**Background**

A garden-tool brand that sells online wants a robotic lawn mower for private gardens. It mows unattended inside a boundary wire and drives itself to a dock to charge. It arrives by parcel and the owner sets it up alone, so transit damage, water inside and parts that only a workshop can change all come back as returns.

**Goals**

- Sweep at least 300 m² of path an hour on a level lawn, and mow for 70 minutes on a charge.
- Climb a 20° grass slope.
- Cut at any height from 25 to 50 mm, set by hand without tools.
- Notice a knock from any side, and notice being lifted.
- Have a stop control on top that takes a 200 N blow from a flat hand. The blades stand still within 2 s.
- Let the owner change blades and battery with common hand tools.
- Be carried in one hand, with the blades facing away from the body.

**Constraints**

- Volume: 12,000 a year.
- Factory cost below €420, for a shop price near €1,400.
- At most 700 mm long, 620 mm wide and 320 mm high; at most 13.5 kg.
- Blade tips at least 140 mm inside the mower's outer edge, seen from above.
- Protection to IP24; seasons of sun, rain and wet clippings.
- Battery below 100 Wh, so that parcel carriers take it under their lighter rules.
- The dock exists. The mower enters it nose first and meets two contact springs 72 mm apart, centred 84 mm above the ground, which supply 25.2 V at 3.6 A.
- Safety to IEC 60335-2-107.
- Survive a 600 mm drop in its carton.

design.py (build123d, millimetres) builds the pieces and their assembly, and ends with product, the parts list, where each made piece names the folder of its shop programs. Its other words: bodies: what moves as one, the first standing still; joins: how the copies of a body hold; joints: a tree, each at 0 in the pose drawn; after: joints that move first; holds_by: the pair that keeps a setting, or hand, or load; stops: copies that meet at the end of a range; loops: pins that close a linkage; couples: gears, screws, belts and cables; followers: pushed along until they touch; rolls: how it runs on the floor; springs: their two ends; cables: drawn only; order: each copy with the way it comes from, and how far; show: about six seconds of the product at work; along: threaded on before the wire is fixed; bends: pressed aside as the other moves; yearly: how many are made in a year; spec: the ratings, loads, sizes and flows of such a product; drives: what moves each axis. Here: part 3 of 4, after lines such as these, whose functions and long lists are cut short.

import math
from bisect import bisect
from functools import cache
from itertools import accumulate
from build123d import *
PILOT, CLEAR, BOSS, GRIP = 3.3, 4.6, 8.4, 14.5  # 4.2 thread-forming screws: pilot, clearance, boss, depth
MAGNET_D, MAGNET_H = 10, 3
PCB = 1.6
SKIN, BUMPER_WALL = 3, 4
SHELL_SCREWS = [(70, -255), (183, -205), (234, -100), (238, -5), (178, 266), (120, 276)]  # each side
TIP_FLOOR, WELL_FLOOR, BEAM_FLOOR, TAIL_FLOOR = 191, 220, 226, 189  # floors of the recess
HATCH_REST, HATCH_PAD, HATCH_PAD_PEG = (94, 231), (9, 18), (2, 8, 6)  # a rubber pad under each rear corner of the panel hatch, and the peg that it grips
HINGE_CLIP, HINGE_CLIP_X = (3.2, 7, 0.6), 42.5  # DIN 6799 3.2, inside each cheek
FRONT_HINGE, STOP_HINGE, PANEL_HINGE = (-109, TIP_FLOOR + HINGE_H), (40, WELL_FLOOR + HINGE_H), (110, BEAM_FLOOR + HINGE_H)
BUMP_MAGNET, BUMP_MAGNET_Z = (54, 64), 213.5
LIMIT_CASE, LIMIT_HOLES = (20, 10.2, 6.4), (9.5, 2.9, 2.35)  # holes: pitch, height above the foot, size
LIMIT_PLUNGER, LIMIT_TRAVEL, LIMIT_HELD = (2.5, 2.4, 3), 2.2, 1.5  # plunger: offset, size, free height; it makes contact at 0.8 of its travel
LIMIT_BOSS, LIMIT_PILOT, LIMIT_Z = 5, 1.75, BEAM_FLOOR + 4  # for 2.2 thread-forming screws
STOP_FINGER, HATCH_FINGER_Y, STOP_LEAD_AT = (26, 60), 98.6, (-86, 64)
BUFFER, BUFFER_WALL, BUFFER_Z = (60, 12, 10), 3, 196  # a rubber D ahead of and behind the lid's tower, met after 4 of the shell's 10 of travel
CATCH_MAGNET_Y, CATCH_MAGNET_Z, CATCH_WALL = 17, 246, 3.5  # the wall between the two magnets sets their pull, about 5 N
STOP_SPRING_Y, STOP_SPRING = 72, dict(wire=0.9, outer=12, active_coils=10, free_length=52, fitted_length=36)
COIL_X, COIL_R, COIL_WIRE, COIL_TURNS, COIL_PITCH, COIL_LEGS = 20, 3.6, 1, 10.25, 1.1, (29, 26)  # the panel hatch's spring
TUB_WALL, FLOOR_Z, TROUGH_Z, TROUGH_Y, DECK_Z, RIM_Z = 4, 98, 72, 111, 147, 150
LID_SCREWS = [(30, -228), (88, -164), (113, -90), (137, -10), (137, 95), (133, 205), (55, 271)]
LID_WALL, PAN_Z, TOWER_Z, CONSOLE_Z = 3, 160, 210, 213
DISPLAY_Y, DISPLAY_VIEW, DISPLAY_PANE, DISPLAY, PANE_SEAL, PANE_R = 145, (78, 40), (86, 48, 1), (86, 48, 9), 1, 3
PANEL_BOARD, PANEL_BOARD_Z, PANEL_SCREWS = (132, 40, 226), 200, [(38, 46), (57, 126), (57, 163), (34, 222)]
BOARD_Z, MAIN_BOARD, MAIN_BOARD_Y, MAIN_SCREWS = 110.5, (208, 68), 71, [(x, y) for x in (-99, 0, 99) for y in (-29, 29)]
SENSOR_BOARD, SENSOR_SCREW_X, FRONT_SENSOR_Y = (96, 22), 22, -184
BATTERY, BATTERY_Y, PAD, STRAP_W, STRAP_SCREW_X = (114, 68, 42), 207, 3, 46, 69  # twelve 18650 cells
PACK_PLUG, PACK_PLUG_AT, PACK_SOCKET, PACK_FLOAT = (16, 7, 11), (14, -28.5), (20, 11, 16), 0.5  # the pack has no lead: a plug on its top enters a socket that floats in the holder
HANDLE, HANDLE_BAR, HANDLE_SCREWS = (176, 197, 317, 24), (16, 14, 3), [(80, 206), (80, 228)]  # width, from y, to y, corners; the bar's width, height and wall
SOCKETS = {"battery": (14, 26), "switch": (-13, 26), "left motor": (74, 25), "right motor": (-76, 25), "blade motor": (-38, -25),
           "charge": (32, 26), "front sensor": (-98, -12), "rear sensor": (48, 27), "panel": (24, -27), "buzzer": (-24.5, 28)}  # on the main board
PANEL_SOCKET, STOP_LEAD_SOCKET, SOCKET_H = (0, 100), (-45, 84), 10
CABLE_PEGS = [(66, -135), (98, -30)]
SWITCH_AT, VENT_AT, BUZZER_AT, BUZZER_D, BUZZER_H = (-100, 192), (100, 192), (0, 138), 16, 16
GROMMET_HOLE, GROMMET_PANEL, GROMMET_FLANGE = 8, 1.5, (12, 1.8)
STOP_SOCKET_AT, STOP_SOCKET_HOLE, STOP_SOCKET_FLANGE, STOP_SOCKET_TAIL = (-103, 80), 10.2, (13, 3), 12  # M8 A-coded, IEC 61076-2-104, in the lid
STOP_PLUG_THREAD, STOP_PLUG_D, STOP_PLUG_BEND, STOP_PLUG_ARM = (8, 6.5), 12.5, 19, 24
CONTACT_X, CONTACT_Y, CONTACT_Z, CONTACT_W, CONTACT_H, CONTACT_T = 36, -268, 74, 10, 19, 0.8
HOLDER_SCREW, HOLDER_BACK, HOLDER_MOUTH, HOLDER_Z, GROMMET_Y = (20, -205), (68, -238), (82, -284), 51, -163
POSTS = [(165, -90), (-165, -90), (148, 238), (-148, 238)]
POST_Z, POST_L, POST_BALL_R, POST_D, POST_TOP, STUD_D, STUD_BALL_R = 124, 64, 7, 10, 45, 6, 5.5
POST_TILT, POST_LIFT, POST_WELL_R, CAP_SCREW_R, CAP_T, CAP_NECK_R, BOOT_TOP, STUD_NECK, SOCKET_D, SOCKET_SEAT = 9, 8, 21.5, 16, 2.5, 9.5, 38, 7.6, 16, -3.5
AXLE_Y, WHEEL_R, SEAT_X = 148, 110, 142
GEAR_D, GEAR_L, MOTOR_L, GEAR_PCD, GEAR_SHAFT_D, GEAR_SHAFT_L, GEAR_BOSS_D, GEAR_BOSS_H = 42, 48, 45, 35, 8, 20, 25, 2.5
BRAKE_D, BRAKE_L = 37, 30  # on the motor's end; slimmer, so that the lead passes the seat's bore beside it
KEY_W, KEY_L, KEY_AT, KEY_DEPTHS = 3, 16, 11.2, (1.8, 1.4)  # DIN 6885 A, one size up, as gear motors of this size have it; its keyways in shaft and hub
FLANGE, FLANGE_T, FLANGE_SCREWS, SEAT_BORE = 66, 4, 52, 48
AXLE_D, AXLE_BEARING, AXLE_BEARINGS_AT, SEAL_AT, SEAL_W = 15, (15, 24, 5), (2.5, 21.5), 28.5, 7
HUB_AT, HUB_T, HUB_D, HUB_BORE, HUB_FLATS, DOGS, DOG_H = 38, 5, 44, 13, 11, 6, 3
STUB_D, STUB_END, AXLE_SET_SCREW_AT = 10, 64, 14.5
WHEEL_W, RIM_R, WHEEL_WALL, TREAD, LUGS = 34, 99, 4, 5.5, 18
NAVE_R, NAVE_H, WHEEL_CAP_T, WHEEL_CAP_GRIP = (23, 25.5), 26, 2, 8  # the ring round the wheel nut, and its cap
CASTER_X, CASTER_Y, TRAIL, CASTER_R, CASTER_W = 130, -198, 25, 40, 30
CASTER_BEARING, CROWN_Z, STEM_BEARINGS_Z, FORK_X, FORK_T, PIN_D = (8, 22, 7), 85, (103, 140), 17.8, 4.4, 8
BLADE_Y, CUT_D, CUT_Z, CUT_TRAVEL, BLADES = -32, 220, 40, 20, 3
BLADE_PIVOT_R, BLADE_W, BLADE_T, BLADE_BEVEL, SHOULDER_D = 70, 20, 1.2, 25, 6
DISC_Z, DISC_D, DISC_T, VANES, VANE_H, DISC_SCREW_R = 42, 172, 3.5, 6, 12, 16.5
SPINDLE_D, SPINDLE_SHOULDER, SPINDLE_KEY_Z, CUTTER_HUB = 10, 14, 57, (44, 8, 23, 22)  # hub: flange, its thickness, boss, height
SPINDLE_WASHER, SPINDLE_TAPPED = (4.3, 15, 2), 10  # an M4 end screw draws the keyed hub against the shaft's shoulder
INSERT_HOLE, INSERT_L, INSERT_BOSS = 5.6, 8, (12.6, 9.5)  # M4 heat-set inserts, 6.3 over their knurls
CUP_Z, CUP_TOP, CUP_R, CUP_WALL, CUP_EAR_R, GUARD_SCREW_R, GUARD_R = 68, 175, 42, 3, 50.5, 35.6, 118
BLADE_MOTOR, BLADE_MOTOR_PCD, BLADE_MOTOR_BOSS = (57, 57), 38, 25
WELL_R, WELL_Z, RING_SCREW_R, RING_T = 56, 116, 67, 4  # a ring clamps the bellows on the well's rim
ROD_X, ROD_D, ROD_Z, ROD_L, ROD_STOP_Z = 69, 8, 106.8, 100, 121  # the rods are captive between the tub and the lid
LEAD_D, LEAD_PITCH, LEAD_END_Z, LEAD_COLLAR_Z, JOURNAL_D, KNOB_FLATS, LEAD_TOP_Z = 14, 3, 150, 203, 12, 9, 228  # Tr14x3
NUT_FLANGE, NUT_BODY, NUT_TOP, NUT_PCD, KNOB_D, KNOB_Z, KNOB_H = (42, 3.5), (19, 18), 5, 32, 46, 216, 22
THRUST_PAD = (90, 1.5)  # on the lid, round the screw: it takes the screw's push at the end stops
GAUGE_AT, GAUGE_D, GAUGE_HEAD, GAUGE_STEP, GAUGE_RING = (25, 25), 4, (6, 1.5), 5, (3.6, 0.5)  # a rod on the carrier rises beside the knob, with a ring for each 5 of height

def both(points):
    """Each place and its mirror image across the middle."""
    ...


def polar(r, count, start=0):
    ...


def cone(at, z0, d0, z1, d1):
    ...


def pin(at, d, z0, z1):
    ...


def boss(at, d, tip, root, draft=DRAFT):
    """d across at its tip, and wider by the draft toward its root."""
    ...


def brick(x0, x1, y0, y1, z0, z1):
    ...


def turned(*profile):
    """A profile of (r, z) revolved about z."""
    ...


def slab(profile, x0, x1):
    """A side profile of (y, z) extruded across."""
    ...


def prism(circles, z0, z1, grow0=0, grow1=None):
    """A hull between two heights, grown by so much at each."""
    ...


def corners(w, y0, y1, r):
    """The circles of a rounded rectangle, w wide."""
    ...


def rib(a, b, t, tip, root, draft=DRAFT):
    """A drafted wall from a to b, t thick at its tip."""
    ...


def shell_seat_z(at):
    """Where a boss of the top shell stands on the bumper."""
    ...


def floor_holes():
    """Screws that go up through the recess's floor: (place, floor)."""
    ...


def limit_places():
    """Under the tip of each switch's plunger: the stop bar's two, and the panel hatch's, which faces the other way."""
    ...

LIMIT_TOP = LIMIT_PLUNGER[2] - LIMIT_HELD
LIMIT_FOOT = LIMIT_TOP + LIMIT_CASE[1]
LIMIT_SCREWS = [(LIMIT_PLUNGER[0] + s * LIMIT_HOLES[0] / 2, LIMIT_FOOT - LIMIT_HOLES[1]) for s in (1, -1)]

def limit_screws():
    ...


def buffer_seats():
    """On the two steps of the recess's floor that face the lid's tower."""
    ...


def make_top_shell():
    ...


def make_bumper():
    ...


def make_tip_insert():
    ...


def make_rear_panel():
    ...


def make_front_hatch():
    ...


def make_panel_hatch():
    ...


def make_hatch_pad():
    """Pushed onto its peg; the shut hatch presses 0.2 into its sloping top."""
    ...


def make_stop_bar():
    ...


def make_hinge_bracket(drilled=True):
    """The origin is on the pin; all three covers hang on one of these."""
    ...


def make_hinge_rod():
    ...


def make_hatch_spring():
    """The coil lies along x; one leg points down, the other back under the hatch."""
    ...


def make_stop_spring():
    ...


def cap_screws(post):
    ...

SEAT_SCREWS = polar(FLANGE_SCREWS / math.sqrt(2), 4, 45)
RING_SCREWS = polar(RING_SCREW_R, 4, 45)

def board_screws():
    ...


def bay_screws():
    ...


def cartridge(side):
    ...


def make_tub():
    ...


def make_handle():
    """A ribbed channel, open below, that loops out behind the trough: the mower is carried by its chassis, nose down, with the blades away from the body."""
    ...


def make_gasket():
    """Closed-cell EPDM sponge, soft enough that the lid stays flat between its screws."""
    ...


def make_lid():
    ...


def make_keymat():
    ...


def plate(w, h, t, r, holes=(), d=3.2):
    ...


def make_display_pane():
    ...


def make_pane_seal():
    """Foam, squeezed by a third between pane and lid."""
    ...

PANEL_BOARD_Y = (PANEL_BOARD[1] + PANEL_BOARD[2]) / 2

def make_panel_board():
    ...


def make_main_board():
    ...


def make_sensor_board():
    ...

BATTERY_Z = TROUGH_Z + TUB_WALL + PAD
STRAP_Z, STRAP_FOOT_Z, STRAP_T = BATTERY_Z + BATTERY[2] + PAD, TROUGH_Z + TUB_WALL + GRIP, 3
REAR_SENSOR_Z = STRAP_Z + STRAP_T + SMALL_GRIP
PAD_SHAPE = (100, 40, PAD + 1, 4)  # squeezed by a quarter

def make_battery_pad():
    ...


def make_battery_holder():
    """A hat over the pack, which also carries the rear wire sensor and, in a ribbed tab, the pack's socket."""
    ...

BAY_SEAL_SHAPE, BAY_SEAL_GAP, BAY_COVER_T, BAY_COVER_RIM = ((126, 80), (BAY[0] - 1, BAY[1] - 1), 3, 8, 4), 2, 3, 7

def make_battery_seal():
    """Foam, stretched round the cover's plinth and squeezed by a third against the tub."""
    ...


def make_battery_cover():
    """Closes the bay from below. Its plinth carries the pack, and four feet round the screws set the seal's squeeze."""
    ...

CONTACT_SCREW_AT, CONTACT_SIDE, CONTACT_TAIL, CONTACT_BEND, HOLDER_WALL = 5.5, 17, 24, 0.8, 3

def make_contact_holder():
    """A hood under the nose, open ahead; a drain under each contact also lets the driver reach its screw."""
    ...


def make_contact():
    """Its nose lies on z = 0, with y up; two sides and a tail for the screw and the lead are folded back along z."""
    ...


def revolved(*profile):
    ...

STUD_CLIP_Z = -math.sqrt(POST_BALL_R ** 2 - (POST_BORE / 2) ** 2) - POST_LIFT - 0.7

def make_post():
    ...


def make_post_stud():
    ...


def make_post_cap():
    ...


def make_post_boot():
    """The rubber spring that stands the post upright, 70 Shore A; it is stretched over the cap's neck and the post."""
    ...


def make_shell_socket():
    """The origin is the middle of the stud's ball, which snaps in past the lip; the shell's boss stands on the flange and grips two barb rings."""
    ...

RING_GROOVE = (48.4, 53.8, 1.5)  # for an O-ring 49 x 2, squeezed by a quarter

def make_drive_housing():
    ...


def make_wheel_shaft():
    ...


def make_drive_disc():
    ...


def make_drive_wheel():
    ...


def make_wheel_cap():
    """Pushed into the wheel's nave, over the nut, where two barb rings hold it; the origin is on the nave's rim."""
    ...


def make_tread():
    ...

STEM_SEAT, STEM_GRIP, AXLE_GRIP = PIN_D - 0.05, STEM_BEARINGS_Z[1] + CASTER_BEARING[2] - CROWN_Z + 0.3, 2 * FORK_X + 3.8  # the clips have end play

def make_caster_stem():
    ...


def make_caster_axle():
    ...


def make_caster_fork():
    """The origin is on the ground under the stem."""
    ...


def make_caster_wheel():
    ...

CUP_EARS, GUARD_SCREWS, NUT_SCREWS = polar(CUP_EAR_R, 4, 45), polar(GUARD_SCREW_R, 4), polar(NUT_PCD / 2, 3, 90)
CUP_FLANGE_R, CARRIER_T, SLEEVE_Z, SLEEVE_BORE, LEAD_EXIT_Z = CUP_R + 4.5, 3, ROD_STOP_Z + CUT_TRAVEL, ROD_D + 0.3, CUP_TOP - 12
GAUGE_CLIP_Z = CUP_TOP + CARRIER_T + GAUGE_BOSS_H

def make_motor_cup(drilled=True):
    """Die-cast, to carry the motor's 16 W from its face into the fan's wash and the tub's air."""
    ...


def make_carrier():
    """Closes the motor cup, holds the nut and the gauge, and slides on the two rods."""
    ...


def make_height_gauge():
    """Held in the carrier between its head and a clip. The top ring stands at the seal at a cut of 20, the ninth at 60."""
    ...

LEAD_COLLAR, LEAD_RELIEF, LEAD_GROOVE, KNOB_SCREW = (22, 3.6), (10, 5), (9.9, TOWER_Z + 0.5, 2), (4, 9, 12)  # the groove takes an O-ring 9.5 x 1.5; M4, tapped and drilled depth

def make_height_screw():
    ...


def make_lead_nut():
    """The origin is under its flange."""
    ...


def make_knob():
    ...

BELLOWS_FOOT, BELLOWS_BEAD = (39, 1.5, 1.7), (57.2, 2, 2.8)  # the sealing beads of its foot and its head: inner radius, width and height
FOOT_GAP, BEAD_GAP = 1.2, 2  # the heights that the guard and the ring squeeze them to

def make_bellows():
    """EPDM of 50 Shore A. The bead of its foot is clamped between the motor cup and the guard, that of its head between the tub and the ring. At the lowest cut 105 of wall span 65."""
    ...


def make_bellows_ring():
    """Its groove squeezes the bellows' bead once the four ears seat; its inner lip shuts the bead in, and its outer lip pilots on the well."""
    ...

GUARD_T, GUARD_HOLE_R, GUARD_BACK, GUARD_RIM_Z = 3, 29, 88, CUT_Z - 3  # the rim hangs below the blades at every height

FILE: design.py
def make_guard():
    under, r, t, foot = CUP_Z - GUARD_T, GUARD_R, GUARD_T, BELLOWS_FOOT[0]
    with BuildPart() as guard:
        add(turned((GUARD_HOLE_R, under), (r - 14, under), (r - 5, under - 9), (r - t, GUARD_RIM_Z), (r, GUARD_RIM_Z), (r - 2, under - 7.8), (r - 12.7, CUP_Z), (GUARD_HOLE_R, CUP_Z)))
        add(washer(2 * foot - 0.6, 2 * CUP_R + 9, 2).moved(Pos(0, 0, CUP_Z - FOOT_GAP)), mode=Mode.SUBTRACT)  # it squeezes the bellows' foot against the cup
        add([rib(a, b, 1.8, CUP_Z + 5, CUP_Z) for a, b in zip(polar(WELL_R + 2, 8, 22.5), polar(r - 25, 8, 22.5))])
        add(slab([(GUARD_BACK + 1, 30), (r + 5, 30), (r + 5, 80), (GUARD_BACK, 80)], -r, r), mode=Mode.SUBTRACT)  # open behind, for the clippings
        with Locations(*[(*at, under) for at in GUARD_SCREWS]):
            Hole(CLEAR / 2)
    return guard.part


HUB_PILOT = (16, 3)
HUB_Z = DISC_Z + DISC_T
HUB_KEYWAY_TO = SPINDLE_D / 2 + KEY_DEPTHS[1]


def make_cutter_hub():
    (flange, thick, neck, high), bore, low = CUTTER_HUB, SPINDLE_D / 2, -HUB_PILOT[1]
    with BuildPart() as hub:
        with BuildSketch(Plane.XZ):
            Polygon((bore, low), (HUB_PILOT[0] / 2 - 0.5, low), (HUB_PILOT[0] / 2, low + 0.5), (HUB_PILOT[0] / 2, 0), (flange / 2, 0), (flange / 2, thick - 0.5), (flange / 2 - 0.5, thick), (neck / 2, thick),
                    (neck / 2, high - 0.5), (neck / 2 - 0.5, high), (bore + 0.5, high), (bore, high - 0.5), align=None)
        revolve(axis=Axis.Z)
        with PolarLocations(DISC_SCREW_R, 3, 60):
            Hole(2)  # M4
        add(brick(0, HUB_KEYWAY_TO, -KEY_W / 2, KEY_W / 2, low, high), mode=Mode.SUBTRACT)  # DIN 6885
    return hub.part


def make_fan_disc():
    """The origin is on its underside."""
    r = DISC_D / 2
    with BuildPart() as disc:
        add(turned((HUB_PILOT[0] / 2 + 0.08, 0), (r, 0), (r - 0.2, DISC_T + 4), (r - 2.4, DISC_T + 4), (r - 2.6, DISC_T), (HUB_PILOT[0] / 2 + 0.08, DISC_T)))
        add([rib(a, b, 2, DISC_T + VANE_H, DISC_T) for a, b in zip(polar(CUTTER_HUB[0] / 2 + 4, VANES, 30), polar(r - 1.8, VANES, 30))])
        add([boss(at, *INSERT_BOSS, DISC_T) for at in polar(BLADE_PIVOT_R, BLADES)])
        with PolarLocations(BLADE_PIVOT_R, BLADES):
            Hole(INSERT_HOLE / 2)
        with PolarLocations(DISC_SCREW_R, 3, 60):
            Hole(2.25)
    return disc.part


BLADE_TIP, BLADE_HEEL, BLADE_HOLE = math.sqrt((CUT_D / 2) ** 2 - (BLADE_W / 2) ** 2) - BLADE_PIVOT_R, 10, SHOULDER_D + 0.3


def make_blade():
    """The origin is under its pivot; both long edges cut, since the disc runs either way."""
    half, run = BLADE_W / 2, BLADE_T / math.tan(math.radians(BLADE_BEVEL))
    with BuildPart() as blade:
        with BuildSketch():
            with Locations(((BLADE_TIP - BLADE_HEEL) / 2, 0)):
                RectangleRounded(BLADE_TIP + BLADE_HEEL, BLADE_W, 1)
            Circle(BLADE_HOLE / 2, mode=Mode.SUBTRACT)
        extrude(amount=BLADE_T)
        add(slab([(-half, 0), (half, 0), (half - run, BLADE_T), (run - half, BLADE_T)], -BLADE_HEEL, BLADE_TIP), mode=Mode.INTERSECT)
    return blade.part


# ---------------------------------------------------------------- bought parts

def washer(bore, od, t):
    return revolved((bore / 2, 0), (od / 2, 0), (od / 2, t), (bore / 2, t))


def with_socket(profile, across, top, depth):
    with BuildPart() as screw:
        add(turned(*profile))
        with BuildSketch(Plane.XY.offset(top)):
            RegularPolygon(across / 2, 6, major_radius=False)
        extrude(amount=-depth, mode=Mode.SUBTRACT)
    return screw.part


def shank(d, length):
    return [(0, -length), (0.39 * d, -length), (d / 2, 0.12 * d - length), (d / 2, 0)]


def make_tapping_screw(d, length):
    head, high = 1.9 * d, 0.83 * d
    with BuildPart() as screw:
        add(turned((0, -length), (0.1 * d, -length), (d / 2, 0.8 * d - length), (d / 2, 0), (head / 2, 0), (head / 2, 0.58 * high), (0.33 * head, high), (0, high)))
        with BuildSketch(Plane.XY.offset(high)):
            Rectangle(d, d / 4)
            Rectangle(d / 4, d)
        extrude(amount=-high / 2, mode=Mode.SUBTRACT)
    return screw.part


def make_cap_screw(d, length):
    return with_socket([*shank(d, length), (2.75, 0), (2.75, d), (0, d)], 2.5, d, 1.6)


def make_button_screw(d, length):
    return with_socket([*shank(d, length), (3.8, 0), (3.8, 0.35), (3.2, 1.2), (1.6, 2.2), (0, 2.2)], 2.5, 2.2, 1.3)


def make_set_screw(d, length):
    return with_socket([*shank(d, length), (0, 0)], d / 2, 0, 2)


def make_blade_screw():
    """The origin is where its shoulder seats."""
    drop = DISC_Z - CUT_Z
    return with_socket([*shank(4, 7), (SHOULDER_D / 2, 0), (SHOULDER_D / 2, drop), (5.5, drop), (5.5, drop + 1.5), (4.5, drop + 2.5), (0, drop + 2.5)], 3, drop + 2.5, 2)


def make_wheel_nut():
    with BuildPart() as nut:
        with BuildSketch():
            RegularPolygon(8, 6, major_radius=False)
        extrude(amount=8.4)
        add(cone((0, 0), 8.4, 15, 11.4, 12.8))
        Hole(STUB_D / 2)
    return nut.part


def make_e_clip(groove, od, t):
    with BuildPart() as clip:
        with BuildSketch():
            Circle(od / 2)
            Circle(groove / 2, mode=Mode.SUBTRACT)
            Rectangle(od, 0.85 * groove, align=(Align.MIN, Align.CENTER), mode=Mode.SUBTRACT)
        extrude(amount=t)
    return clip.part


def make_insert():
    return washer(4, INSERT_HOLE, INSERT_L)  # its knurls, which are melted into the boss, are left off


def race(size):
    return size[0] + 0.32 * (size[1] - size[0])


def make_inner_ring(size):
    return washer(size[0], race(size), size[2])


def make_outer_ring(size):
    """With its balls and seals."""
    r, (_, od, w), land = race(size) / 2 + 0.05, size, size[1] / 2 - 0.17 * (size[1] - size[0])
    return revolved((r, 0.3), (land, 0.3), (land, 0), (od / 2, 0), (od / 2, w), (land, w), (land, w - 0.3), (r, w - 0.3))


def make_dowel(d, length):
    return revolved((0, 0), (0.4 * d, 0), (d / 2, 0.1 * d), (d / 2, length - 0.1 * d), (0.4 * d, length), (0, length))


def make_o_ring(bore, cord):
    with BuildPart() as seal:
        Torus((bore + cord) / 2, cord / 2)
    return seal.part


def make_magnet():
    return revolved((0, 0), (MAGNET_D / 2, 0), (MAGNET_D / 2, MAGNET_H), (0, MAGNET_H))


def make_shaft_seal():
    r, od = AXLE_D / 2, AXLE_BEARING[1] / 2
    return revolved((od, 0), (od, SEAL_W), (r, SEAL_W), (r, SEAL_W - 0.5), (r + 1.2, SEAL_W - 1.6), (r, 2), (r + 1.4, 0.4), (r + 2.2, 1.5), (r + 2.2, SEAL_W - 2), (od - 1.2, SEAL_W - 2), (od - 1.2, 0))


def make_gearbox():
    r, pilot = GEAR_D / 2, GEAR_BOSS_D / 2
    with BuildPart() as box:
        add(turned((0, -GEAR_L), (r, -GEAR_L), (r, -9.5), (r - 0.4, -9.25), (r, -9), (r, 0), (pilot, 0), (pilot, GEAR_BOSS_H), (10.4, GEAR_BOSS_H), (10.4, 1), (GEAR_SHAFT_D / 2 + 0.05, 1),
                   (GEAR_SHAFT_D / 2 + 0.05, -12), (0, -12)))
        add([pin(at, 3, -8, 0) for at in polar(GEAR_PCD / 2, 4)], mode=Mode.SUBTRACT)
    return box.part


def make_wheel_motor():
    """With its brake behind it."""
    r, brake, back = GEAR_D / 2 - 0.1, BRAKE_D / 2, -GEAR_L - MOTOR_L
    end = back - BRAKE_L
    return revolved((0, end), (brake - 1.5, end), (brake, end + 1.5), (brake, back), (r - 1.5, back), (r, back + 1.5), (r, -GEAR_L), (0, -GEAR_L))


KEY_SEAT = Plane((GEAR_SHAFT_D / 2 - KEY_DEPTHS[0], 0, KEY_AT), x_dir=(0, 0, 1), z_dir=(1, 0, 0))


def make_key():
    with BuildPart() as key:
        with BuildSketch():
            SlotOverall(KEY_L, KEY_W)
        extrude(amount=KEY_W)
        chamfer(key.faces().sort_by(Axis.Z)[0].edges() + key.faces().sort_by(Axis.Z)[-1].edges(), 0.2)
    return key.part


def make_gear_shaft():
    with BuildPart() as shaft:
        add(pin((0, 0), GEAR_SHAFT_D, -11.9, GEAR_SHAFT_L))
        chamfer(shaft.edges().filter_by(GeomType.CIRCLE), 0.4)
        with BuildSketch(KEY_SEAT):
            SlotOverall(KEY_L, KEY_W - 0.02)  # P9
        extrude(amount=KEY_W, mode=Mode.SUBTRACT)
    return shaft.part


def make_blade_motor():
    """The origin is on its face; it stands shaft down."""
    r, high, bore = BLADE_MOTOR[0] / 2, BLADE_MOTOR[1], SPINDLE_D / 2 + 0.05
    with BuildPart() as motor:
        add(turned((bore, 0), (SPINDLE_SHOULDER / 2 + 0.3, 0), (SPINDLE_SHOULDER / 2 + 0.3, -2), (BLADE_MOTOR_BOSS / 2, -2), (BLADE_MOTOR_BOSS / 2, 0), (r, 0), (r, 10), (r - 0.5, 10), (r - 0.5, high - 16), (r, high - 16), (r, high - 2), (r - 2, high), (0, high), (0, high - 10), (bore, high - 10)))
        add([pin(at, 4, 0, 7) for at in polar(BLADE_MOTOR_PCD / 2, 4, 45)], mode=Mode.SUBTRACT)
    return motor.part


SPINDLE_SEAT = HUB_Z + CUTTER_HUB[3] - CUP_Z - CUP_WALL  # the shoulder and the end, from the motor's face
SPINDLE_END = SPINDLE_SEAT - CUTTER_HUB[3] - HUB_PILOT[1] + 0.5  # short of the hub's face, so that the screw clamps the hub
SPINDLE_KEY = Plane((SPINDLE_D / 2 - KEY_DEPTHS[0], 0, SPINDLE_KEY_Z - CUP_Z - CUP_WALL), x_dir=(0, 0, 1), z_dir=(1, 0, 0))


def make_blade_shaft():
    r, collar, top = SPINDLE_D / 2, SPINDLE_SHOULDER / 2, BLADE_MOTOR[1] - 10.1
    with BuildPart() as shaft:
        add(turned((2, SPINDLE_END), (r - 0.4, SPINDLE_END), (r, SPINDLE_END + 0.4), (r, SPINDLE_SEAT), (collar, SPINDLE_SEAT), (collar, -0.3), (r, -0.3), (r, top), (0, top),
                   (0, SPINDLE_END + SPINDLE_TAPPED), (2, SPINDLE_END + SPINDLE_TAPPED)))
        with BuildSketch(SPINDLE_KEY):
            SlotOverall(KEY_L, KEY_W - 0.02)  # P9
        extrude(amount=KEY_W, mode=Mode.SUBTRACT)
    return shaft.part


def make_battery():
    (x, y), (w, d, high) = PACK_PLUG_AT, PACK_PLUG
    with BuildPart() as pack:
        Box(*BATTERY, align=(Align.CENTER, Align.CENTER, Align.MIN))
        fillet(pack.edges().filter_by(Axis.Y), 8)
        add(brick(x - w / 2, x + w / 2, y - d / 2, y + d / 2, BATTERY[2], BATTERY[2] + high))  # off the middle, so that the pack goes in one way only
        chamfer(pack.faces().sort_by(Axis.Z)[-1].edges(), 1)
    return pack.part


def make_pack_socket():
    """The origin is on its flange, which bears under the holder; two latches spring out above it."""
    (w, d, high), (plug_w, plug_d, plug_h), flange = PACK_SOCKET, PACK_PLUG, 1.5
    with BuildPart() as socket:
        add([brick(-w / 2, w / 2, -d / 2, d / 2, 0, high), brick(-w / 2 - 2, w / 2 + 2, -d / 2 - 2, d / 2 + 2, -flange, 0)])
        with BuildSketch(Plane.XZ):
            Polygon((w / 2, STRAP_T + 0.1), (w / 2 + PACK_FLOAT + 0.7, STRAP_T + 0.1), (w / 2, STRAP_T + 7), align=None)
            mirror(about=Plane.YZ)
        extrude(amount=3, both=True)
        bore = corners(plug_w + 0.3, -plug_d / 2 - 0.15, plug_d / 2 + 0.15, 0.2)
        add([prism(bore, -flange, plug_h - PAD + 1), prism(bore, -flange, 0, 1.2, 0)], mode=Mode.SUBTRACT)
    return socket.part


def make_limit_switch():
    """The origin is under the tip of its plunger as this is held in; the plunger points to -y."""
    (length, high, thick), (off, d, _) = LIMIT_CASE, LIMIT_PLUNGER
    with BuildPart() as case:
        add(brick(off - length / 2, off + length / 2, LIMIT_TOP, LIMIT_FOOT, 0, thick))
        chamfer(case.edges().filter_by(Axis.Z), 0.4)
        add([Solid.make_cylinder(d / 2 + 0.05, 5.2, Plane((0, 0, thick / 2), z_dir=(0, 1, 0))), *[pin(at, LIMIT_HOLES[2], 0, thick) for at in LIMIT_SCREWS]], mode=Mode.SUBTRACT)
    return case.part


def make_limit_plunger():
    with BuildPart() as plunger:
        add(Solid.make_cylinder(LIMIT_PLUNGER[1] / 2, 4.5, Plane((0, 0, LIMIT_CASE[2] / 2), z_dir=(0, 1, 0))))
        fillet(plunger.edges().group_by(Axis.Y)[0], 0.6)
    return plunger.part


def make_stop_socket():
    """The origin is on its flange's seat."""
    (flange, high), r = STOP_SOCKET_FLANGE, STOP_PLUG_THREAD[0] / 2
    return revolved((0, -STOP_SOCKET_TAIL), (5, -STOP_SOCKET_TAIL), (5, 0), (flange / 2, 0), (flange / 2, high - 0.4), (flange / 2 - 0.4, high), (r, high), (r, high - 7), (0, high - 7))


def make_socket_nut():
    with BuildPart() as nut:
        with BuildSketch():
            RegularPolygon(6, 6, major_radius=False)
            Circle(5, mode=Mode.SUBTRACT)
        extrude(amount=2.5)
    return nut.part


def make_stop_plug():
    """The origin is on the end of its threaded ring; the lead leaves toward -y."""
    (d, reach), r, bend = STOP_PLUG_THREAD, STOP_PLUG_D / 2, STOP_PLUG_BEND
    with BuildPart() as plug:
        add(turned((0, 0), (d / 2 - 0.4, 0), (d / 2, 0.4), (d / 2, reach), (5, reach), (5, 11), (r, 11), (r, bend + r - 2), (r - 2, bend + r), (0, bend + r)))
        add(Solid.make_cylinder(r - 0.8, STOP_PLUG_ARM, Plane((0, 0, bend), z_dir=(0, -1, 0))))
    return plug.part


def make_buffer():
    """A hollow D, cut from the roll; the origin is on its adhesive back."""
    (length, w, high), t = BUFFER, BUFFER_WALL
    with BuildPart() as buffer:
        with BuildSketch(Plane.YZ):
            for inset, back, mode in ((0, 0, Mode.ADD), (t, t / 2, Mode.SUBTRACT)):
                with BuildLine():
                    Polyline((inset - w / 2, high - w / 2), (inset - w / 2, back), (w / 2 - inset, back), (w / 2 - inset, high - w / 2))
                    ThreePointArc((w / 2 - inset, high - w / 2), (0, high - inset), (inset - w / 2, high - w / 2))
                make_face(mode=mode)
        extrude(amount=length / 2, both=True)
    return buffer.part


def make_display():
    return plate(*DISPLAY, 1)


def make_main_switch():
    with BuildPart() as switch:
        add([brick(-10.5, 10.5, -7.5, 7.5, 0, 2), brick(-9.5, 9.5, -6.35, 6.35, -11, 0), *[brick(x - 0.4, x + 0.4, -2.4, 2.4, -17.1, -11) for x in (-3.5, 3.5)]])
        with BuildSketch(Plane.XZ):
            Polygon((-8.3, 2), (8.3, 2), (8.3, 5.1), (0, 3), (-8.3, 3), align=None)
        extrude(amount=5, both=True)
        with BuildSketch(Plane.XZ):
            Polygon((9.4, -2), (10.2, -2.1), (9.4, -7), align=None)
            mirror(about=Plane.YZ)
        extrude(amount=3, both=True)
    return switch.part


def make_vent():
    return revolved((0, -5), (7, -5), (8.5, -3.5), (8.5, 0), (5.97, 0), (5.97, TUB_WALL), (6.6, TUB_WALL + 0.1), (5.5, TUB_WALL + 3), (4, TUB_WALL + 3), (4, -2), (0, -2))


def make_buzzer():
    r = BUZZER_D / 2 - 0.03
    return revolved((0, -1), (1.5, -1), (1.5, -3), (r + 1, -3), (r + 2, -2), (r + 2, 0), (r, 0), (r, TUB_WALL), (r + 0.7, TUB_WALL + 0.1), (r - 0.3, TUB_WALL + 4), (r - 0.3, BUZZER_H), (0, BUZZER_H))


def make_grommet():
    """Its skin is pierced smaller than the lead, and grips it."""
    r, t, (flange, thick) = GROMMET_HOLE / 2, GROMMET_PANEL, GROMMET_FLANGE
    rim = lambda z: [(flange / 2 - 0.5, z), (flange / 2, z + 0.5), (flange / 2, z + thick - 0.5), (flange / 2 - 0.5, z + thick)]
    return revolved((1.5, -thick), *rim(-thick), (r, 0), (r, t), *rim(t), (2.5, t + thick), (2.5, 0.8 - thick), (1.5, 0.8 - thick))


# ---------------------------------------------------------------- the assembly

SIDES, HINGES, FROM_BELOW = (1, -1), (FRONT_HINGE, STOP_HINGE, PANEL_HINGE), (180, 0, 0)
CASTERS, CUTTER, WHEEL_AT = both([(CASTER_X, CASTER_Y)]), Pos(0, BLADE_Y), HUB_AT + HUB_T
MOTOR_Z, NUT_Z, BLADE_TURNS = CUP_Z + CUP_WALL, CUP_TOP + CARRIER_T, [360 * k / BLADES for k in range(BLADES)]
STOP_PLUG_Z = PAN_Z + STOP_SOCKET_FLANGE[1] - STOP_PLUG_THREAD[1]
WHEEL_WASHER, SHIM, SEALING_WASHER = (10.5, 30, 2.5), (PIN_D, 14, 1), (3, 5.5, 0.5)


def on_drives(*places):
    """Places in a drive cartridge, on the left side and then on the right."""
    return [cartridge(side) * place for side in SIDES for place in places]


def on_caster_axles(*along):
    return [Location((x + u, y + TRAIL, CASTER_R), (0, 90, 0)) for x, y in CASTERS for u in along]


def on_posts(z=0):
    return [Pos(*at, POST_Z + z) for at in POSTS]


if __name__ == "__main__":
    screw, small_screw, magnet = make_tapping_screw(4.2, 16), make_tapping_screw(2.9, 9.5), make_magnet()
    bracket, hinge_rod, hinge_clip, socket = make_hinge_bracket(), make_hinge_rod(), make_e_clip(*HINGE_CLIP), make_shell_socket()
    post, cap, boot, stud, stud_clip = make_post(), make_post_cap(), make_post_boot(), make_post_stud(), make_e_clip(5, 11, 0.7)
    sensor, pad, contact, grommet, rod = make_sensor_board(), make_battery_pad(), make_contact(), make_grommet(), make_dowel(ROD_D, ROD_L)
    gearbox, wheel_motor, gear_shaft, key, housing, shaft = make_gearbox(), make_wheel_motor(), make_gear_shaft(), make_key(), make_drive_housing(), make_wheel_shaft()
    axle_inner, axle_outer, seal, seat_ring = make_inner_ring(AXLE_BEARING), make_outer_ring(AXLE_BEARING), make_shaft_seal(), make_o_ring(49, 2)
    drive_disc, wheel, tread, wheel_washer, wheel_nut = make_drive_disc(), make_drive_wheel(), make_tread(), washer(*WHEEL_WASHER), make_wheel_nut()
    wheel_cap, sealing_washer = make_wheel_cap(), washer(*SEALING_WASHER)
    gear_screw, shaft_screw, motor_screw, hub_screw = make_cap_screw(3, 10), make_set_screw(4, 5), make_button_screw(4, 8), make_button_screw(4, 10)
    fork, stem, axle, caster_wheel, shim, clip = make_caster_fork(), make_caster_stem(), make_caster_axle(), make_caster_wheel(), washer(*SHIM), make_e_clip(7, 14, 0.9)
    inner, outer = make_inner_ring(CASTER_BEARING), make_outer_ring(CASTER_BEARING)
    stem_spacer, axle_spacer = (washer(PIN_D + 0.2, 12, length) for length in (STEM_BEARINGS_Z[1] - STEM_BEARINGS_Z[0] - CASTER_BEARING[2], CASTER_W - 2 * CASTER_BEARING[2]))
    blade, blade_screw, insert = make_blade(), make_blade_screw(), make_insert()
    limit_switch, limit_plunger, limit_screw, hatch_pad, buffer = make_limit_switch(), make_limit_plunger(), make_tapping_screw(2.2, 13), make_hatch_pad(), make_buffer()
    wheel_bearings = on_caster_axles(-CASTER_W / 2, CASTER_W / 2 - CASTER_BEARING[2])
    pivots = [CUTTER * Rot(0, 0, turn) * Pos(BLADE_PIVOT_R, 0) for turn in BLADE_TURNS]
    assembly = Compound(children=[
        Location((0, 0, 0)) * make_tub(),  # Tub-1
        Location((0, 0, 0)) * make_gasket(),  # Gasket-1
        Location((0, 0, 0)) * make_lid(),  # Lid-1
        *[Pos(*at, RIM_Z + LID_WALL) * screw for at in both(LID_SCREWS)],  # Lid screw
        Location((0, 0, 0)) * make_keymat(),  # Keymat-1
        Location((0, DISPLAY_Y, PANEL_BOARD_Z + DISPLAY[2] + DISPLAY_PANE[2])) * make_pane_seal(),  # Pane seal-1
        Location((0, DISPLAY_Y, PANEL_BOARD_Z + DISPLAY[2])) * make_display_pane(),  # Display pane-1
        Location((0, DISPLAY_Y, PANEL_BOARD_Z)) * make_display(),  # Display-1
        Location((0, PANEL_BOARD_Y, PANEL_BOARD_Z - PCB)) * make_panel_board(),  # Panel board-1
        *[Location((*at, PANEL_BOARD_Z - PCB), FROM_BELOW) * small_screw for at in both(PANEL_SCREWS)],  # Panel screw

        Location((0, MAIN_BOARD_Y, BOARD_Z)) * make_main_board(),  # Main board-1
        Location((0, FRONT_SENSOR_Y, BOARD_Z)) * sensor,  # Sensor board-1
        Location((0, BATTERY_Y, REAR_SENSOR_Z), (0, 0, 180)) * sensor,  # Sensor board-2
        *[Pos(*at, BOARD_Z + PCB) * small_screw for at in board_screws()],  # Board screw
        *[Pos(*at, REAR_SENSOR_Z + PCB) * small_screw for at in both([(SENSOR_SCREW_X, BATTERY_Y)])],  # Sensor screw
        Location((0, BATTERY_Y, BATTERY_Z)) * make_battery(),  # Battery-1
        *[Pos(0, BATTERY_Y, z) * pad for z in (BATTERY_Z - PAD, STRAP_Z - PAD_SHAPE[2])],  # Battery pad
        Location((0, BATTERY_Y, 0)) * make_battery_holder(),  # Battery holder-1
        *[Pos(*at, STRAP_FOOT_Z + STRAP_T) * screw for at in both([(STRAP_SCREW_X, BATTERY_Y)])],  # Battery screw
        Location((PACK_PLUG_AT[0], BATTERY_Y + PACK_PLUG_AT[1], STRAP_Z)) * make_pack_socket(),  # Pack socket-1
        Location((0, BATTERY_Y, 0)) * make_battery_cover(),  # Battery cover-1
        Location((0, BATTERY_Y, TROUGH_Z - BAY_SEAL_GAP)) * make_battery_seal(),  # Battery seal-1
        *[Location((*at, TROUGH_Z - BAY_SEAL_GAP - BAY_COVER_T), FROM_BELOW) * screw for at in bay_screws()],  # Bay screw
        Location((0, 0, 0)) * make_handle(),  # Handle-1
        *[Location((*at, TROUGH_Z - HANDLE_BAR[2]), FROM_BELOW) * screw for at in both(HANDLE_SCREWS)],  # Handle screw
        Location((*STOP_SOCKET_AT, PAN_Z)) * make_stop_socket(),  # Stop socket-1
        Location((*STOP_SOCKET_AT, PAN_Z - LID_WALL), FROM_BELOW) * make_socket_nut(),  # Stop socket nut-1
        Location((*STOP_SOCKET_AT, STOP_PLUG_Z)) * make_stop_plug(),  # Stop plug-1
        Location((*SWITCH_AT, TROUGH_Z), (180, 0, 90)) * make_main_switch(),  # Main switch-1
        Location((*VENT_AT, TROUGH_Z)) * make_vent(),  # Vent-1
        Location((*BUZZER_AT, TROUGH_Z)) * make_buzzer(),  # Buzzer-1
        *[Pos(*at, FLOOR_Z) * grommet for at in both([(CONTACT_X, GROMMET_Y)])],  # Grommet
        Location((0, 0, 0)) * make_contact_holder(),  # Contact holder-1
        *[Location((*at, FLOOR_Z - HOLDER_WALL), FROM_BELOW) * screw for at in both([HOLDER_SCREW])],  # Holder screw
        *[Location((*at, CONTACT_Z), (-90, 0, 180)) * contact for at in both([(CONTACT_X, CONTACT_Y)])],  # Charging contact
        *[Location((*at, CONTACT_Z), FROM_BELOW) * small_screw for at in both([(CONTACT_X, CONTACT_Y + CONTACT_SCREW_AT)])],  # Contact screw

        *[place * wheel_motor for place in on_drives(Pos())],  # Wheel motor
        *[place * gearbox for place in on_drives(Pos())],  # Gearbox
        *[place * gear_shaft for place in on_drives(Pos())],  # Gearbox shaft
        *[place * key for place in on_drives(KEY_SEAT.location)],  # Shaft key
        *[place * housing for place in on_drives(Pos())],  # Drive housing
        *[place * sealing_washer for place in on_drives(*[Pos(*at, FLANGE_T) for at in polar(GEAR_PCD / 2, 4)])],  # Sealing washer
        *[place * gear_screw for place in on_drives(*[Pos(*at, FLANGE_T + SEALING_WASHER[2]) for at in polar(GEAR_PCD / 2, 4)])],  # Gearbox screw
        *[place * screw for place in on_drives(*[Pos(*at, FLANGE_T) for at in SEAT_SCREWS])],  # Flange screw
        *[place * seat_ring for place in on_drives(Pos(0, 0, RING_GROOVE[2] / 2))],  # Flange O-ring
        *[place * shaft for place in on_drives(Pos())],  # Wheel shaft
        *[place * shaft_screw for place in on_drives(Location((-GEAR_SHAFT_D / 2 - 5, 0, AXLE_SET_SCREW_AT), (0, -90, 0)))],  # Shaft set screw
        *[place * axle_inner for place in on_drives(*[Pos(0, 0, u) for u in AXLE_BEARINGS_AT])],  # Drive bearing inner
        *[place * axle_outer for place in on_drives(*[Pos(0, 0, u) for u in AXLE_BEARINGS_AT])],  # Drive bearing outer
        *[place * seal for place in on_drives(Pos(0, 0, SEAL_AT))],  # Shaft seal
        *[place * drive_disc for place in on_drives(Pos(0, 0, HUB_AT))],  # Drive disc
        *[place * wheel for place in on_drives(Pos(0, 0, WHEEL_AT))],  # Drive wheel
        *[place * tread for place in on_drives(Pos(0, 0, WHEEL_AT))],  # Tread
        *[place * wheel_washer for place in on_drives(Pos(0, 0, WHEEL_AT + WHEEL_WALL))],  # Wheel washer
        *[place * wheel_nut for place in on_drives(Pos(0, 0, WHEEL_AT + WHEEL_WALL + WHEEL_WASHER[2]))],  # Wheel nut
        *[place * wheel_cap for place in on_drives(Pos(0, 0, WHEEL_AT + NAVE_H))],  # Wheel cap

        *[Pos(*at, 0) * fork for at in CASTERS],  # Caster fork
        *[Pos(*at, CROWN_Z) * stem for at in CASTERS],  # Caster stem
        *[Pos(*at, CROWN_Z + STEM_GRIP) * clip for at in CASTERS],  # Stem clip
        *[Pos(*at, z) * inner for at in CASTERS for z in STEM_BEARINGS_Z],  # Stem bearing inner
        *[Pos(*at, z) * outer for at in CASTERS for z in STEM_BEARINGS_Z],  # Stem bearing outer
        *[Pos(*at, STEM_BEARINGS_Z[0] + CASTER_BEARING[2]) * stem_spacer for at in CASTERS],  # Stem spacer
        *[place * caster_wheel for place in on_caster_axles(0)],  # Caster wheel
        *[place * inner for place in wheel_bearings],  # Caster bearing inner
        *[place * outer for place in wheel_bearings],  # Caster bearing outer
        *[place * axle_spacer for place in on_caster_axles(CASTER_BEARING[2] - CASTER_W / 2)],  # Axle spacer
        *[place * shim for place in on_caster_axles(-CASTER_W / 2 - SHIM[2], CASTER_W / 2)],  # Caster shim
        *[place * axle for place in on_caster_axles(-AXLE_GRIP / 2)],  # Caster axle
        *[place * clip for place in on_caster_axles(AXLE_GRIP / 2)],  # Axle clip

        *[Pos(*at, ROD_Z) * rod for at in both([(ROD_X, BLADE_Y)])],  # Guide rod
        CUTTER * make_motor_cup(),  # Motor cup-1
        CUTTER * Pos(0, 0, MOTOR_Z - RING_GROOVE[2] / 2) * seat_ring,  # Motor O-ring-1
        CUTTER * Pos(0, 0, MOTOR_Z) * make_blade_motor(),  # Blade motor-1
        CUTTER * Pos(0, 0, MOTOR_Z) * make_blade_shaft(),  # Blade shaft-1
        CUTTER * Pos(0, 0, MOTOR_Z) * SPINDLE_KEY.location * key,  # Hub key-1
        *[CUTTER * Location((*at, CUP_Z), FROM_BELOW) * motor_screw for at in polar(BLADE_MOTOR_PCD / 2, 4, 45)],  # Motor screw
        CUTTER * make_carrier(),  # Carrier-1
        *[CUTTER * Pos(*at, NUT_Z) * hub_screw for at in CUP_EARS],  # Carrier screw
        CUTTER * Pos(*GAUGE_AT) * make_height_gauge(),  # Height gauge-1
        CUTTER * Pos(*GAUGE_AT, GAUGE_CLIP_Z) * hinge_clip,  # Gauge clip-1
        CUTTER * Location((*GAUGE_AT, TOWER_Z + THRUST_PAD[1]), FROM_BELOW) * grommet,  # Gauge seal-1
        CUTTER * Pos(0, 0, NUT_Z) * make_lead_nut(),  # Lead nut-1
        *[CUTTER * Pos(*at, NUT_Z + NUT_FLANGE[1]) * screw for at in NUT_SCREWS],  # Nut screw
        CUTTER * make_height_screw(),  # Height screw-1
        CUTTER * Pos(0, 0, LEAD_GROOVE[1] + LEAD_GROOVE[2] / 2) * make_o_ring(9.5, 1.5),  # Knob O-ring-1
        CUTTER * make_knob(),  # Knob-1
        CUTTER * Pos(0, 0, LEAD_TOP_Z + 3) * hub_screw,  # Knob screw-1
        CUTTER * make_bellows(),  # Bellows-1
        CUTTER * make_bellows_ring(),  # Bellows ring-1
        *[CUTTER * Pos(*at, WELL_Z + RING_T) * screw for at in RING_SCREWS],  # Ring screw
        CUTTER * make_guard(),  # Guard-1
        *[CUTTER * Location((*at, CUP_Z - GUARD_T), FROM_BELOW) * hub_screw for at in GUARD_SCREWS],  # Guard screw
        CUTTER * Pos(0, 0, HUB_Z) * make_cutter_hub(),  # Cutter hub-1
        CUTTER * Location((0, 0, HUB_Z - HUB_PILOT[1]), FROM_BELOW) * washer(*SPINDLE_WASHER),  # Hub washer-1
        CUTTER * Location((0, 0, HUB_Z - HUB_PILOT[1] - SPINDLE_WASHER[2]), FROM_BELOW) * hub_screw,  # Hub screw-1
        CUTTER * Pos(0, 0, DISC_Z) * make_fan_disc(),  # Fan disc-1
        *[CUTTER * Location((*at, DISC_Z), FROM_BELOW) * hub_screw for at in polar(DISC_SCREW_R, 3, 60)],  # Disc screw
        *[place * Pos(0, 0, DISC_Z) * insert for place in pivots],  # Blade insert
        *[place * Pos(0, 0, CUT_Z) * blade for place in pivots],  # Blade
        *[place * Location((0, 0, DISC_Z), FROM_BELOW) * blade_screw for place in pivots],  # Blade screw

        *[place * post for place in on_posts()],  # Post
        *[place * cap for place in on_posts()],  # Post cap
        *[Pos(*at, POST_Z + CAP_T) * small_screw for p in POSTS for at in cap_screws(p)],  # Cap screw
        *[place * boot for place in on_posts()],  # Post boot
        *[place * stud for place in on_posts()],  # Post stud
        *[place * stud_clip for place in on_posts(STUD_CLIP_Z)],  # Stud clip
        *[place * socket for place in on_posts(POST_L)],  # Shell socket

        Location((0, 0, 0)) * make_top_shell(),  # Top shell-1
        Location((0, 0, 0)) * make_bumper(),  # Bumper-1
        *[Location((*at, shell_seat_z(at) - SKIN), FROM_BELOW) * screw for at in both(SHELL_SCREWS)],  # Shell screw
        Location((0, 0, 0)) * make_tip_insert(),  # Tip insert-1
        Location((0, 0, 0)) * make_rear_panel(),  # Rear panel-1
        *[Location((*at, z - SKIN), FROM_BELOW) * screw for at, z in floor_holes()],  # Cover screw
        *[Pos(0, y, z) * bracket for y, z in HINGES],  # Hinge bracket
        *[Location((0, y, z), (0, 90, 0)) * hinge_rod for y, z in HINGES],  # Hinge rod
        *[Location(Plane((x, y, z), x_dir=(0, -1, 0), z_dir=(1, 0, 0))) * hinge_clip for y, z in HINGES for x in (-HINGE_CLIP_X, HINGE_CLIP_X - HINGE_CLIP[2])],  # Hinge clip
        Location((0, 0, 0)) * make_front_hatch(),  # Front hatch-1
        Location((0, 0, 0)) * make_stop_bar(),  # Stop bar-1
        Location((0, 0, 0)) * make_panel_hatch(),  # Panel hatch-1
        Location((0, STOP_SPRING_Y, BEAM_FLOOR)) * make_stop_spring(),  # Stop spring-1
        Location((COIL_X, *PANEL_HINGE)) * make_hatch_spring(),  # Hatch spring-1
        *[Pos(0, CATCH_MAGNET_Y, z) * magnet for z in (CATCH_MAGNET_Z - CATCH_WALL - MAGNET_H, CATCH_MAGNET_Z + 0.1)],  # Catch magnet
        *[place * limit_switch for place in limit_places()],  # Stop switch
        *[place * limit_plunger for place in limit_places()],  # Stop switch plunger
        *[Pos(*at, LIMIT_Z + LIMIT_CASE[2]) * limit_screw for at in limit_screws()],  # Switch screw
        Location((*STOP_LEAD_AT, BEAM_FLOOR), FROM_BELOW) * grommet,  # Stop lead grommet-1
        *[Pos(*at) * hatch_pad for at in both([HATCH_REST])],  # Hatch pad
        *[place * buffer for place in buffer_seats()],  # Buffer
        *[Pos(*at, BUMP_MAGNET_Z) * magnet for at in both([BUMP_MAGNET])],  # Bump magnet
    ])


# ---------------------------------------------------------------- the product

X, Y, Z, DOWN, BACK = [1, 0, 0], [0, 1, 0], [0, 0, 1], [0, 0, -1], [-1, 0, 0]
WHITE, GREY, DARK, RED, BLACK = "#f1f1ec plastic", "#5c636f plastic", "#2a2d35 plastic", "#c81e2d plastic", "black plastic"
STEEL, A2 = {"finish": "steel", "material": "bearing steel 100Cr6"}, {"finish": "stainless steel"}
WHEEL_UNIT = "brushless planetary gear motor 42 mm, 24 V 25 W, 72:1, 48 rpm, 3.6 N m, keyed shaft, with Hall sensors and a spring-applied brake 0.08 N m, 18 V 5 W"
BLADE_UNIT = "brushless motor 57 mm, 20 V 56 W, 2200 rpm, shouldered and keyed shaft with a tapped end, with Hall sensors"
LIMIT_UNIT = "sealed subminiature microswitch 20 x 10.2 x 6.4, long stroke 2.2, gold contacts, 0.1 A 30 V, IP67, with leads"
LIMITS = {1: "left stop switch", 2: "right stop switch", 3: "hatch switch"}
SIDE_NAMES, FOUR, KNOB_TURN = {1: "left", 2: "right"}, (1, 2, 3, 4), 360 * CUT_TRAVEL / LEAD_PITCH


def made(name, material, finish, **more):
    return {name: {"folder": name.lower().replace(" ", "_"), "material": material, "finish": finish, **more}}


def bought(what, *names, **more):
    return {name: {"bought": what, **more} for name in names}


def thread(male, d, pitch, start, end):
    return {"male": male, "d": d, "pitch": pitch, "from": list(start), "to": list(end)}


def some(name, *numbers):
    return [f"{name}-{n}" for n in numbers]


def each(name, count, lot=1):
    """The first so many copies, or the next lot of as many."""
    return some(name, *range(count * (lot - 1) + 1, count * lot + 1))


def of(n, *names):
    return [f"{name}-{n}" for name in names]


def put(copies, way=None, travel=30):
    copies = [copies] if isinstance(copies, str) else copies
    return {"put": copies, "from": way, "travel": travel} if way else {"put": copies}


def group(name, way, travel, *steps):
    return [{"group": name, "steps": list(steps)}, put("@" + name, way, travel)]


def bearing(name, n):
    return of(n, f"{name} bearing inner", f"{name} bearing outer")


def caster_steps(n):
    wheel = group(f"caster wheel {n}", DOWN, 60, put(f"Caster wheel-{n}"), put(bearing("Caster", 2 * n - 1), BACK, 15), put(f"Axle spacer-{n}", X, 30),
                  put(bearing("Caster", 2 * n), X, 15))
    return [put(bearing("Stem", 2 * n - 1), DOWN, 20), put(f"Stem spacer-{n}", Z, 45), put(bearing("Stem", 2 * n), Z, 20),
            *group(f"caster {n}", DOWN, 70, put(f"Caster fork-{n}"), put(f"Caster stem-{n}", DOWN, 80), *wheel, put(each("Caster shim", 2, n), DOWN, 50),
                   put(f"Caster axle-{n}", BACK, 50), put(f"Axle clip-{n}", Z, 12)),
            put(f"Stem clip-{n}", BACK, 12)]


def cartridge_steps(n):
    out, into = (X, BACK)[n - 1], (BACK, X)[n - 1]
    spindle = group(f"spindle {n}", out, 25, put(f"Wheel shaft-{n}"), put(bearing("Drive", 2 * n - 1), into, 10), put(bearing("Drive", 2 * n), out, 50))
    return [*group(f"cartridge {n}", out, 150, put(of(n, "Wheel motor", "Gearbox", "Gearbox shaft")), put(f"Shaft key-{n}", (DOWN, Z)[n - 1], 10), *spindle, put(f"Shaft set screw-{n}", (Z, DOWN)[n - 1], 10),
                   put(f"Drive housing-{n}", out, 75), put(each("Sealing washer", 4, n), out, 45), put(each("Gearbox screw", 4, n), out, 45),
                   put(f"Shaft seal-{n}", out, 40), put(f"Flange O-ring-{n}", into, 130)),
            put(each("Flange screw", 4, n), out, 55)]


def wheel_steps(n):
    out = (X, BACK)[n - 1]
    return [put(f"Drive disc-{n}", out, 30), *group(f"wheel {n}", out, 30, put(f"Drive wheel-{n}"), {"put": [f"Tread-{n}"], "in_place": "poured"}),  # it is injected round the wheel, in a second mould
            put(f"Wheel washer-{n}", out, 35), put(f"Wheel nut-{n}", out, 35), put(f"Wheel cap-{n}", out, 20)]


def hinge_steps(n, cover, before=(), after=()):
    """A cover is pinned to its bracket aside, dropped into the shell and screwed from below."""
    return [*group(f"hinge {n}", Z, 70, put(f"{cover}-1"), *before, put(f"Hinge bracket-{n}", DOWN, 40), *after, put(f"Hinge rod-{n}", X, 155), put(each("Hinge clip", 2, n), Y, 12)),
            put(each("Cover screw", 2, n), DOWN, 30)]


def socket_at(name):
    x, y = SOCKETS[name]
    return ["chassis", [x, MAIN_BOARD_Y + y, BOARD_Z + PCB + SOCKET_H], DOWN]


def cable(d, finish, *through):
    return {"d": d, "finish": finish, "through": [p if isinstance(p[0], str) else ["chassis", list(p[:3]), list(p[3])] for p in through]}


def on_switch(n, x, y, way):
    """Where a lead leaves one of the three stop switches."""
    place = limit_places()[n - 1]
    return ["shell", list((place * Pos(x, y, LIMIT_CASE[2] / 2)).position), way]


def charge_lead(side, finish, *across):
    x, (first, second), lane = side * CONTACT_X, CABLE_PEGS, side * 1.7
    return cable(3, finish, (x, CONTACT_Y + CONTACT_TAIL - 3, CONTACT_Z - 1.4, Y), (x, HOLDER_BACK[1] - 1, CONTACT_Z - 1.4, Y), (x, GROMMET_Y - 20, CONTACT_Z + 2, Y),
                 (x, GROMMET_Y, FLOOR_Z - 2, Z), (x, GROMMET_Y, FLOOR_Z + 6, Z), *across, (first[0] + lane, first[1], 112, (0.3, 1, 0)), (second[0] + lane, second[1], 112, Y),
                 (88 + lane, 22, 136, (-0.3, 1, 0.3)), (46 + lane, 80, 144, (-0.6, 0.8, 0)), ["chassis", [SOCKETS["charge"][0] + lane, *socket_at("charge")[1][1:]], DOWN])


def motor_lead(side, name):
    return cable(5, "black rubber", (side * 27.5, AXLE_Y, WHEEL_R + BRAKE_D / 2, Z), (side * 40, 129, 158, (side * 0.8, -0.5, 0.3)), (side * 68, 113, 148, (side * 0.5, -0.7, -0.5)),
                 socket_at(name))


product = {
    "name": "Robotic lawn mower",
    "yearly": 12000,
    "pieces": {
        **made("Top shell", "ASA", WHITE), **made("Bumper", "PP", GREY), **made("Tip insert", "ASA", GREY), **made("Rear panel", "ASA", GREY),
        **made("Front hatch", "ASA", DARK), **made("Panel hatch", "ASA", DARK), **made("Stop bar", "ASA", RED), **made("Hinge bracket", "PA6-GF30", BLACK),
        **made("Hatch pad", "rubber EPDM", "black rubber"), **made("Handle", "PP-GF30", BLACK),
        **made("Hinge rod", "stainless steel 304", "stainless steel"), **made("Stop spring", "stainless steel 304", "stainless steel"), **made("Hatch spring", "stainless spring steel 301", "stainless steel"),
        **made("Tub", "PP-GF30", BLACK), **made("Lid", "PP-GF30", BLACK), **made("Gasket", "foam", "black rubber"),
        **made("Keymat", "silicone", "#b9bcc0 plastic"), **made("Display pane", "PC", "clear"), **made("Pane seal", "foam", "black rubber"),
        **made("Main board", "FR4", "green"), **made("Panel board", "FR4", "green"), **made("Sensor board", "FR4", "green"),
        **made("Battery pad", "foam", "black rubber"), **made("Battery holder", "PP-GF30", BLACK), **made("Battery cover", "PP-GF30", BLACK), **made("Battery seal", "foam", "black rubber"),
        **made("Contact holder", "PA6-GF30", BLACK), **made("Charging contact", "brass C260", "gold"),
        **made("Drive housing", "PA6-GF30", BLACK), **made("Wheel shaft", "stainless steel 303", "stainless steel"), **made("Drive disc", "sintered stainless steel", "stainless steel"),
        **made("Drive wheel", "PP-GF30", "dark grey plastic"), **made("Tread", "TPE", "black rubber"), **made("Wheel cap", "TPE", "dark grey plastic"),
        **made("Caster fork", "PA6-GF30", BLACK), **made("Caster wheel", "PA6-GF30", "dark grey plastic"),
        **made("Caster stem", "stainless steel 304", "stainless steel"), **made("Caster axle", "stainless steel 304", "stainless steel"),
        **made("Motor cup", "aluminium A380", "black paint"), **made("Carrier", "PA6-GF30", BLACK), **made("Knob", "ASA", GREY), **made("Bellows", "rubber EPDM", "black rubber"), **made("Bellows ring", "PA6-GF30", BLACK),
        **made("Height screw", "stainless steel 303", "stainless steel"), **made("Height gauge", "acetal (POM)", "white plastic"), **made("Guard", "PP-GF30", BLACK),
        **made("Lead nut", "acetal (POM)", "white plastic", threads=[thread(False, LEAD_D, LEAD_PITCH, (0, 0, NUT_TOP), (0, 0, NUT_TOP - NUT_BODY[1]))]),
        **made("Cutter hub", "aluminium 6061-T6", "aluminium"), **made("Fan disc", "PA6-GF30", BLACK), **made("Blade", "stainless steel 420", "stainless steel"),
        **made("Post", "acetal (POM)", "white plastic"), **made("Post cap", "acetal (POM)", BLACK), **made("Post boot", "rubber EPDM", "black rubber"),
        **made("Post stud", "stainless steel 304", "stainless steel"), **made("Shell socket", "rubber EPDM", "black rubber"),

        **bought(WHEEL_UNIT, "Wheel motor", finish="black paint", material="steel", grams=390),
        **bought(WHEEL_UNIT, "Gearbox", finish="zinc steel", material="steel", grams=340, threads=[thread(False, 3, 0.5, (*at, 0), (*at, -8)) for at in polar(GEAR_PCD / 2, 4)]),
        **bought(WHEEL_UNIT, "Gearbox shaft", finish="steel", material="steel", grams=15),
        **bought(BLADE_UNIT, "Blade motor", finish="black paint", material="steel", grams=620, threads=[thread(False, 4, 0.7, (*at, 0), (*at, 7)) for at in polar(BLADE_MOTOR_PCD / 2, 4, 45)]),
        **bought(BLADE_UNIT, "Blade shaft", finish="steel", material="steel", grams=45, threads=[thread(False, 4, 0.7, (0, 0, SPINDLE_END), (0, 0, SPINDLE_END + SPINDLE_TAPPED))]),
        **bought("lithium-ion pack 6S2P of 18650 cells, 22.2 V 4.4 Ah, with protection board, thermistor, fuse and a shrouded blind-mate plug", "Battery", finish="#27509b plastic", material="lithium-ion cells", grams=640),
        **bought("floating blind-mate socket, 3 poles, 13 A, snap-in for a 21 x 12 cut-out in a 3 mm panel", "Pack socket", finish="white plastic", material="PA6", grams=4),
        **bought(LIMIT_UNIT, "Stop switch", finish=BLACK, material="PBT", grams=3), **bought(LIMIT_UNIT, "Stop switch plunger", finish=RED, material="acetal (POM)", grams=0.03),
        **bought("sealed M8 panel socket, A-coded, 4 poles, 30 V, IP67, with panel gasket and leads", "Stop socket", finish="nickel", material="brass, nickel plated", grams=6.3,
                 threads=[thread(True, 10, 0.75, (0, 0, -STOP_SOCKET_TAIL), (0, 0, 0)), thread(False, STOP_PLUG_THREAD[0], 1, (0, 0, STOP_SOCKET_FLANGE[1] - 7), (0, 0, STOP_SOCKET_FLANGE[1]))]),
        **bought("panel nut M10 x 0.75, 12 across flats, 2.5 thick", "Stop socket nut", finish="nickel", material="brass, nickel plated", grams=1, threads=[thread(False, 10, 0.75, (0, 0, 0), (0, 0, 2.5))]),
        **bought("angled M8 plug moulded on its lead, A-coded, 4 poles, 30 V, IP67", "Stop plug", finish=BLACK, material="PA6", grams=6, threads=[thread(True, STOP_PLUG_THREAD[0], 1, (0, 0, 0), (0, 0, STOP_PLUG_THREAD[1]))]),
        **bought("self-adhesive rubber bumper, hollow D 12 x 10, 60 long, EPDM 70 Shore A", "Buffer", finish="black rubber", material="rubber EPDM", grams=5),
        **bought("graphic LCD module 128 x 64 dots, 3.3 V, with backlight", "Display", finish="#8f9a8a plastic", material="glass", grams=32),
        **bought("sealed rocker switch 21 x 15, cut-out 19.2 x 13, 1-pole, 10 A 24 V, IP65, with panel gasket", "Main switch", finish=BLACK, material="PA6", grams=5),
        **bought("snap-in piezo buzzer for a 16 mm hole, 5 V 30 mA, IP67, with panel gasket", "Buzzer", finish=BLACK, material="PA6", grams=4),
        **bought("snap-in membrane vent for a 12 mm hole, IP67", "Vent", finish=BLACK, material="PA6", grams=1),
        **bought("rubber grommet, blind, for an 8 mm hole, 8 x 5, 1.5 mm panel", "Grommet", "Gauge seal", "Stop lead grommet", finish="black rubber", material="rubber EPDM", grams=0.5, flexible=True),
        **bought("radial shaft seal 15 x 24 x 7, NBR", "Shaft seal", finish="black rubber", material="rubber NBR", grams=4),
        **bought("parallel key DIN6885 A 3 x 3 x 16, steel C45", "Shaft key", "Hub key", finish="steel", material="steel C45", grams=1.1),
        **bought("shouldered blade screw M4, shoulder 6 x 2, stainless", "Blade screw", finish="stainless steel", material="stainless steel 304", grams=3, threads=[thread(True, 4, 0.7, (0, 0, 0), (0, 0, -7))]),
        **bought("bearing spacer 8.2 x 12 x 30, aluminium", "Stem spacer", finish="aluminium", material="aluminium", grams=5),
        **bought("bearing spacer 8.2 x 12 x 16, aluminium", "Axle spacer", finish="aluminium", material="aluminium", grams=2.6),
        **bought("large washer ISO7093 M10, 30 x 2.5", "Wheel washer", finish="stainless steel", material="stainless steel 304", grams=12),
        **bought("shaft end washer 4.3 x 15 x 2, stainless", "Hub washer", finish="stainless steel", material="stainless steel 304", grams=2.5),
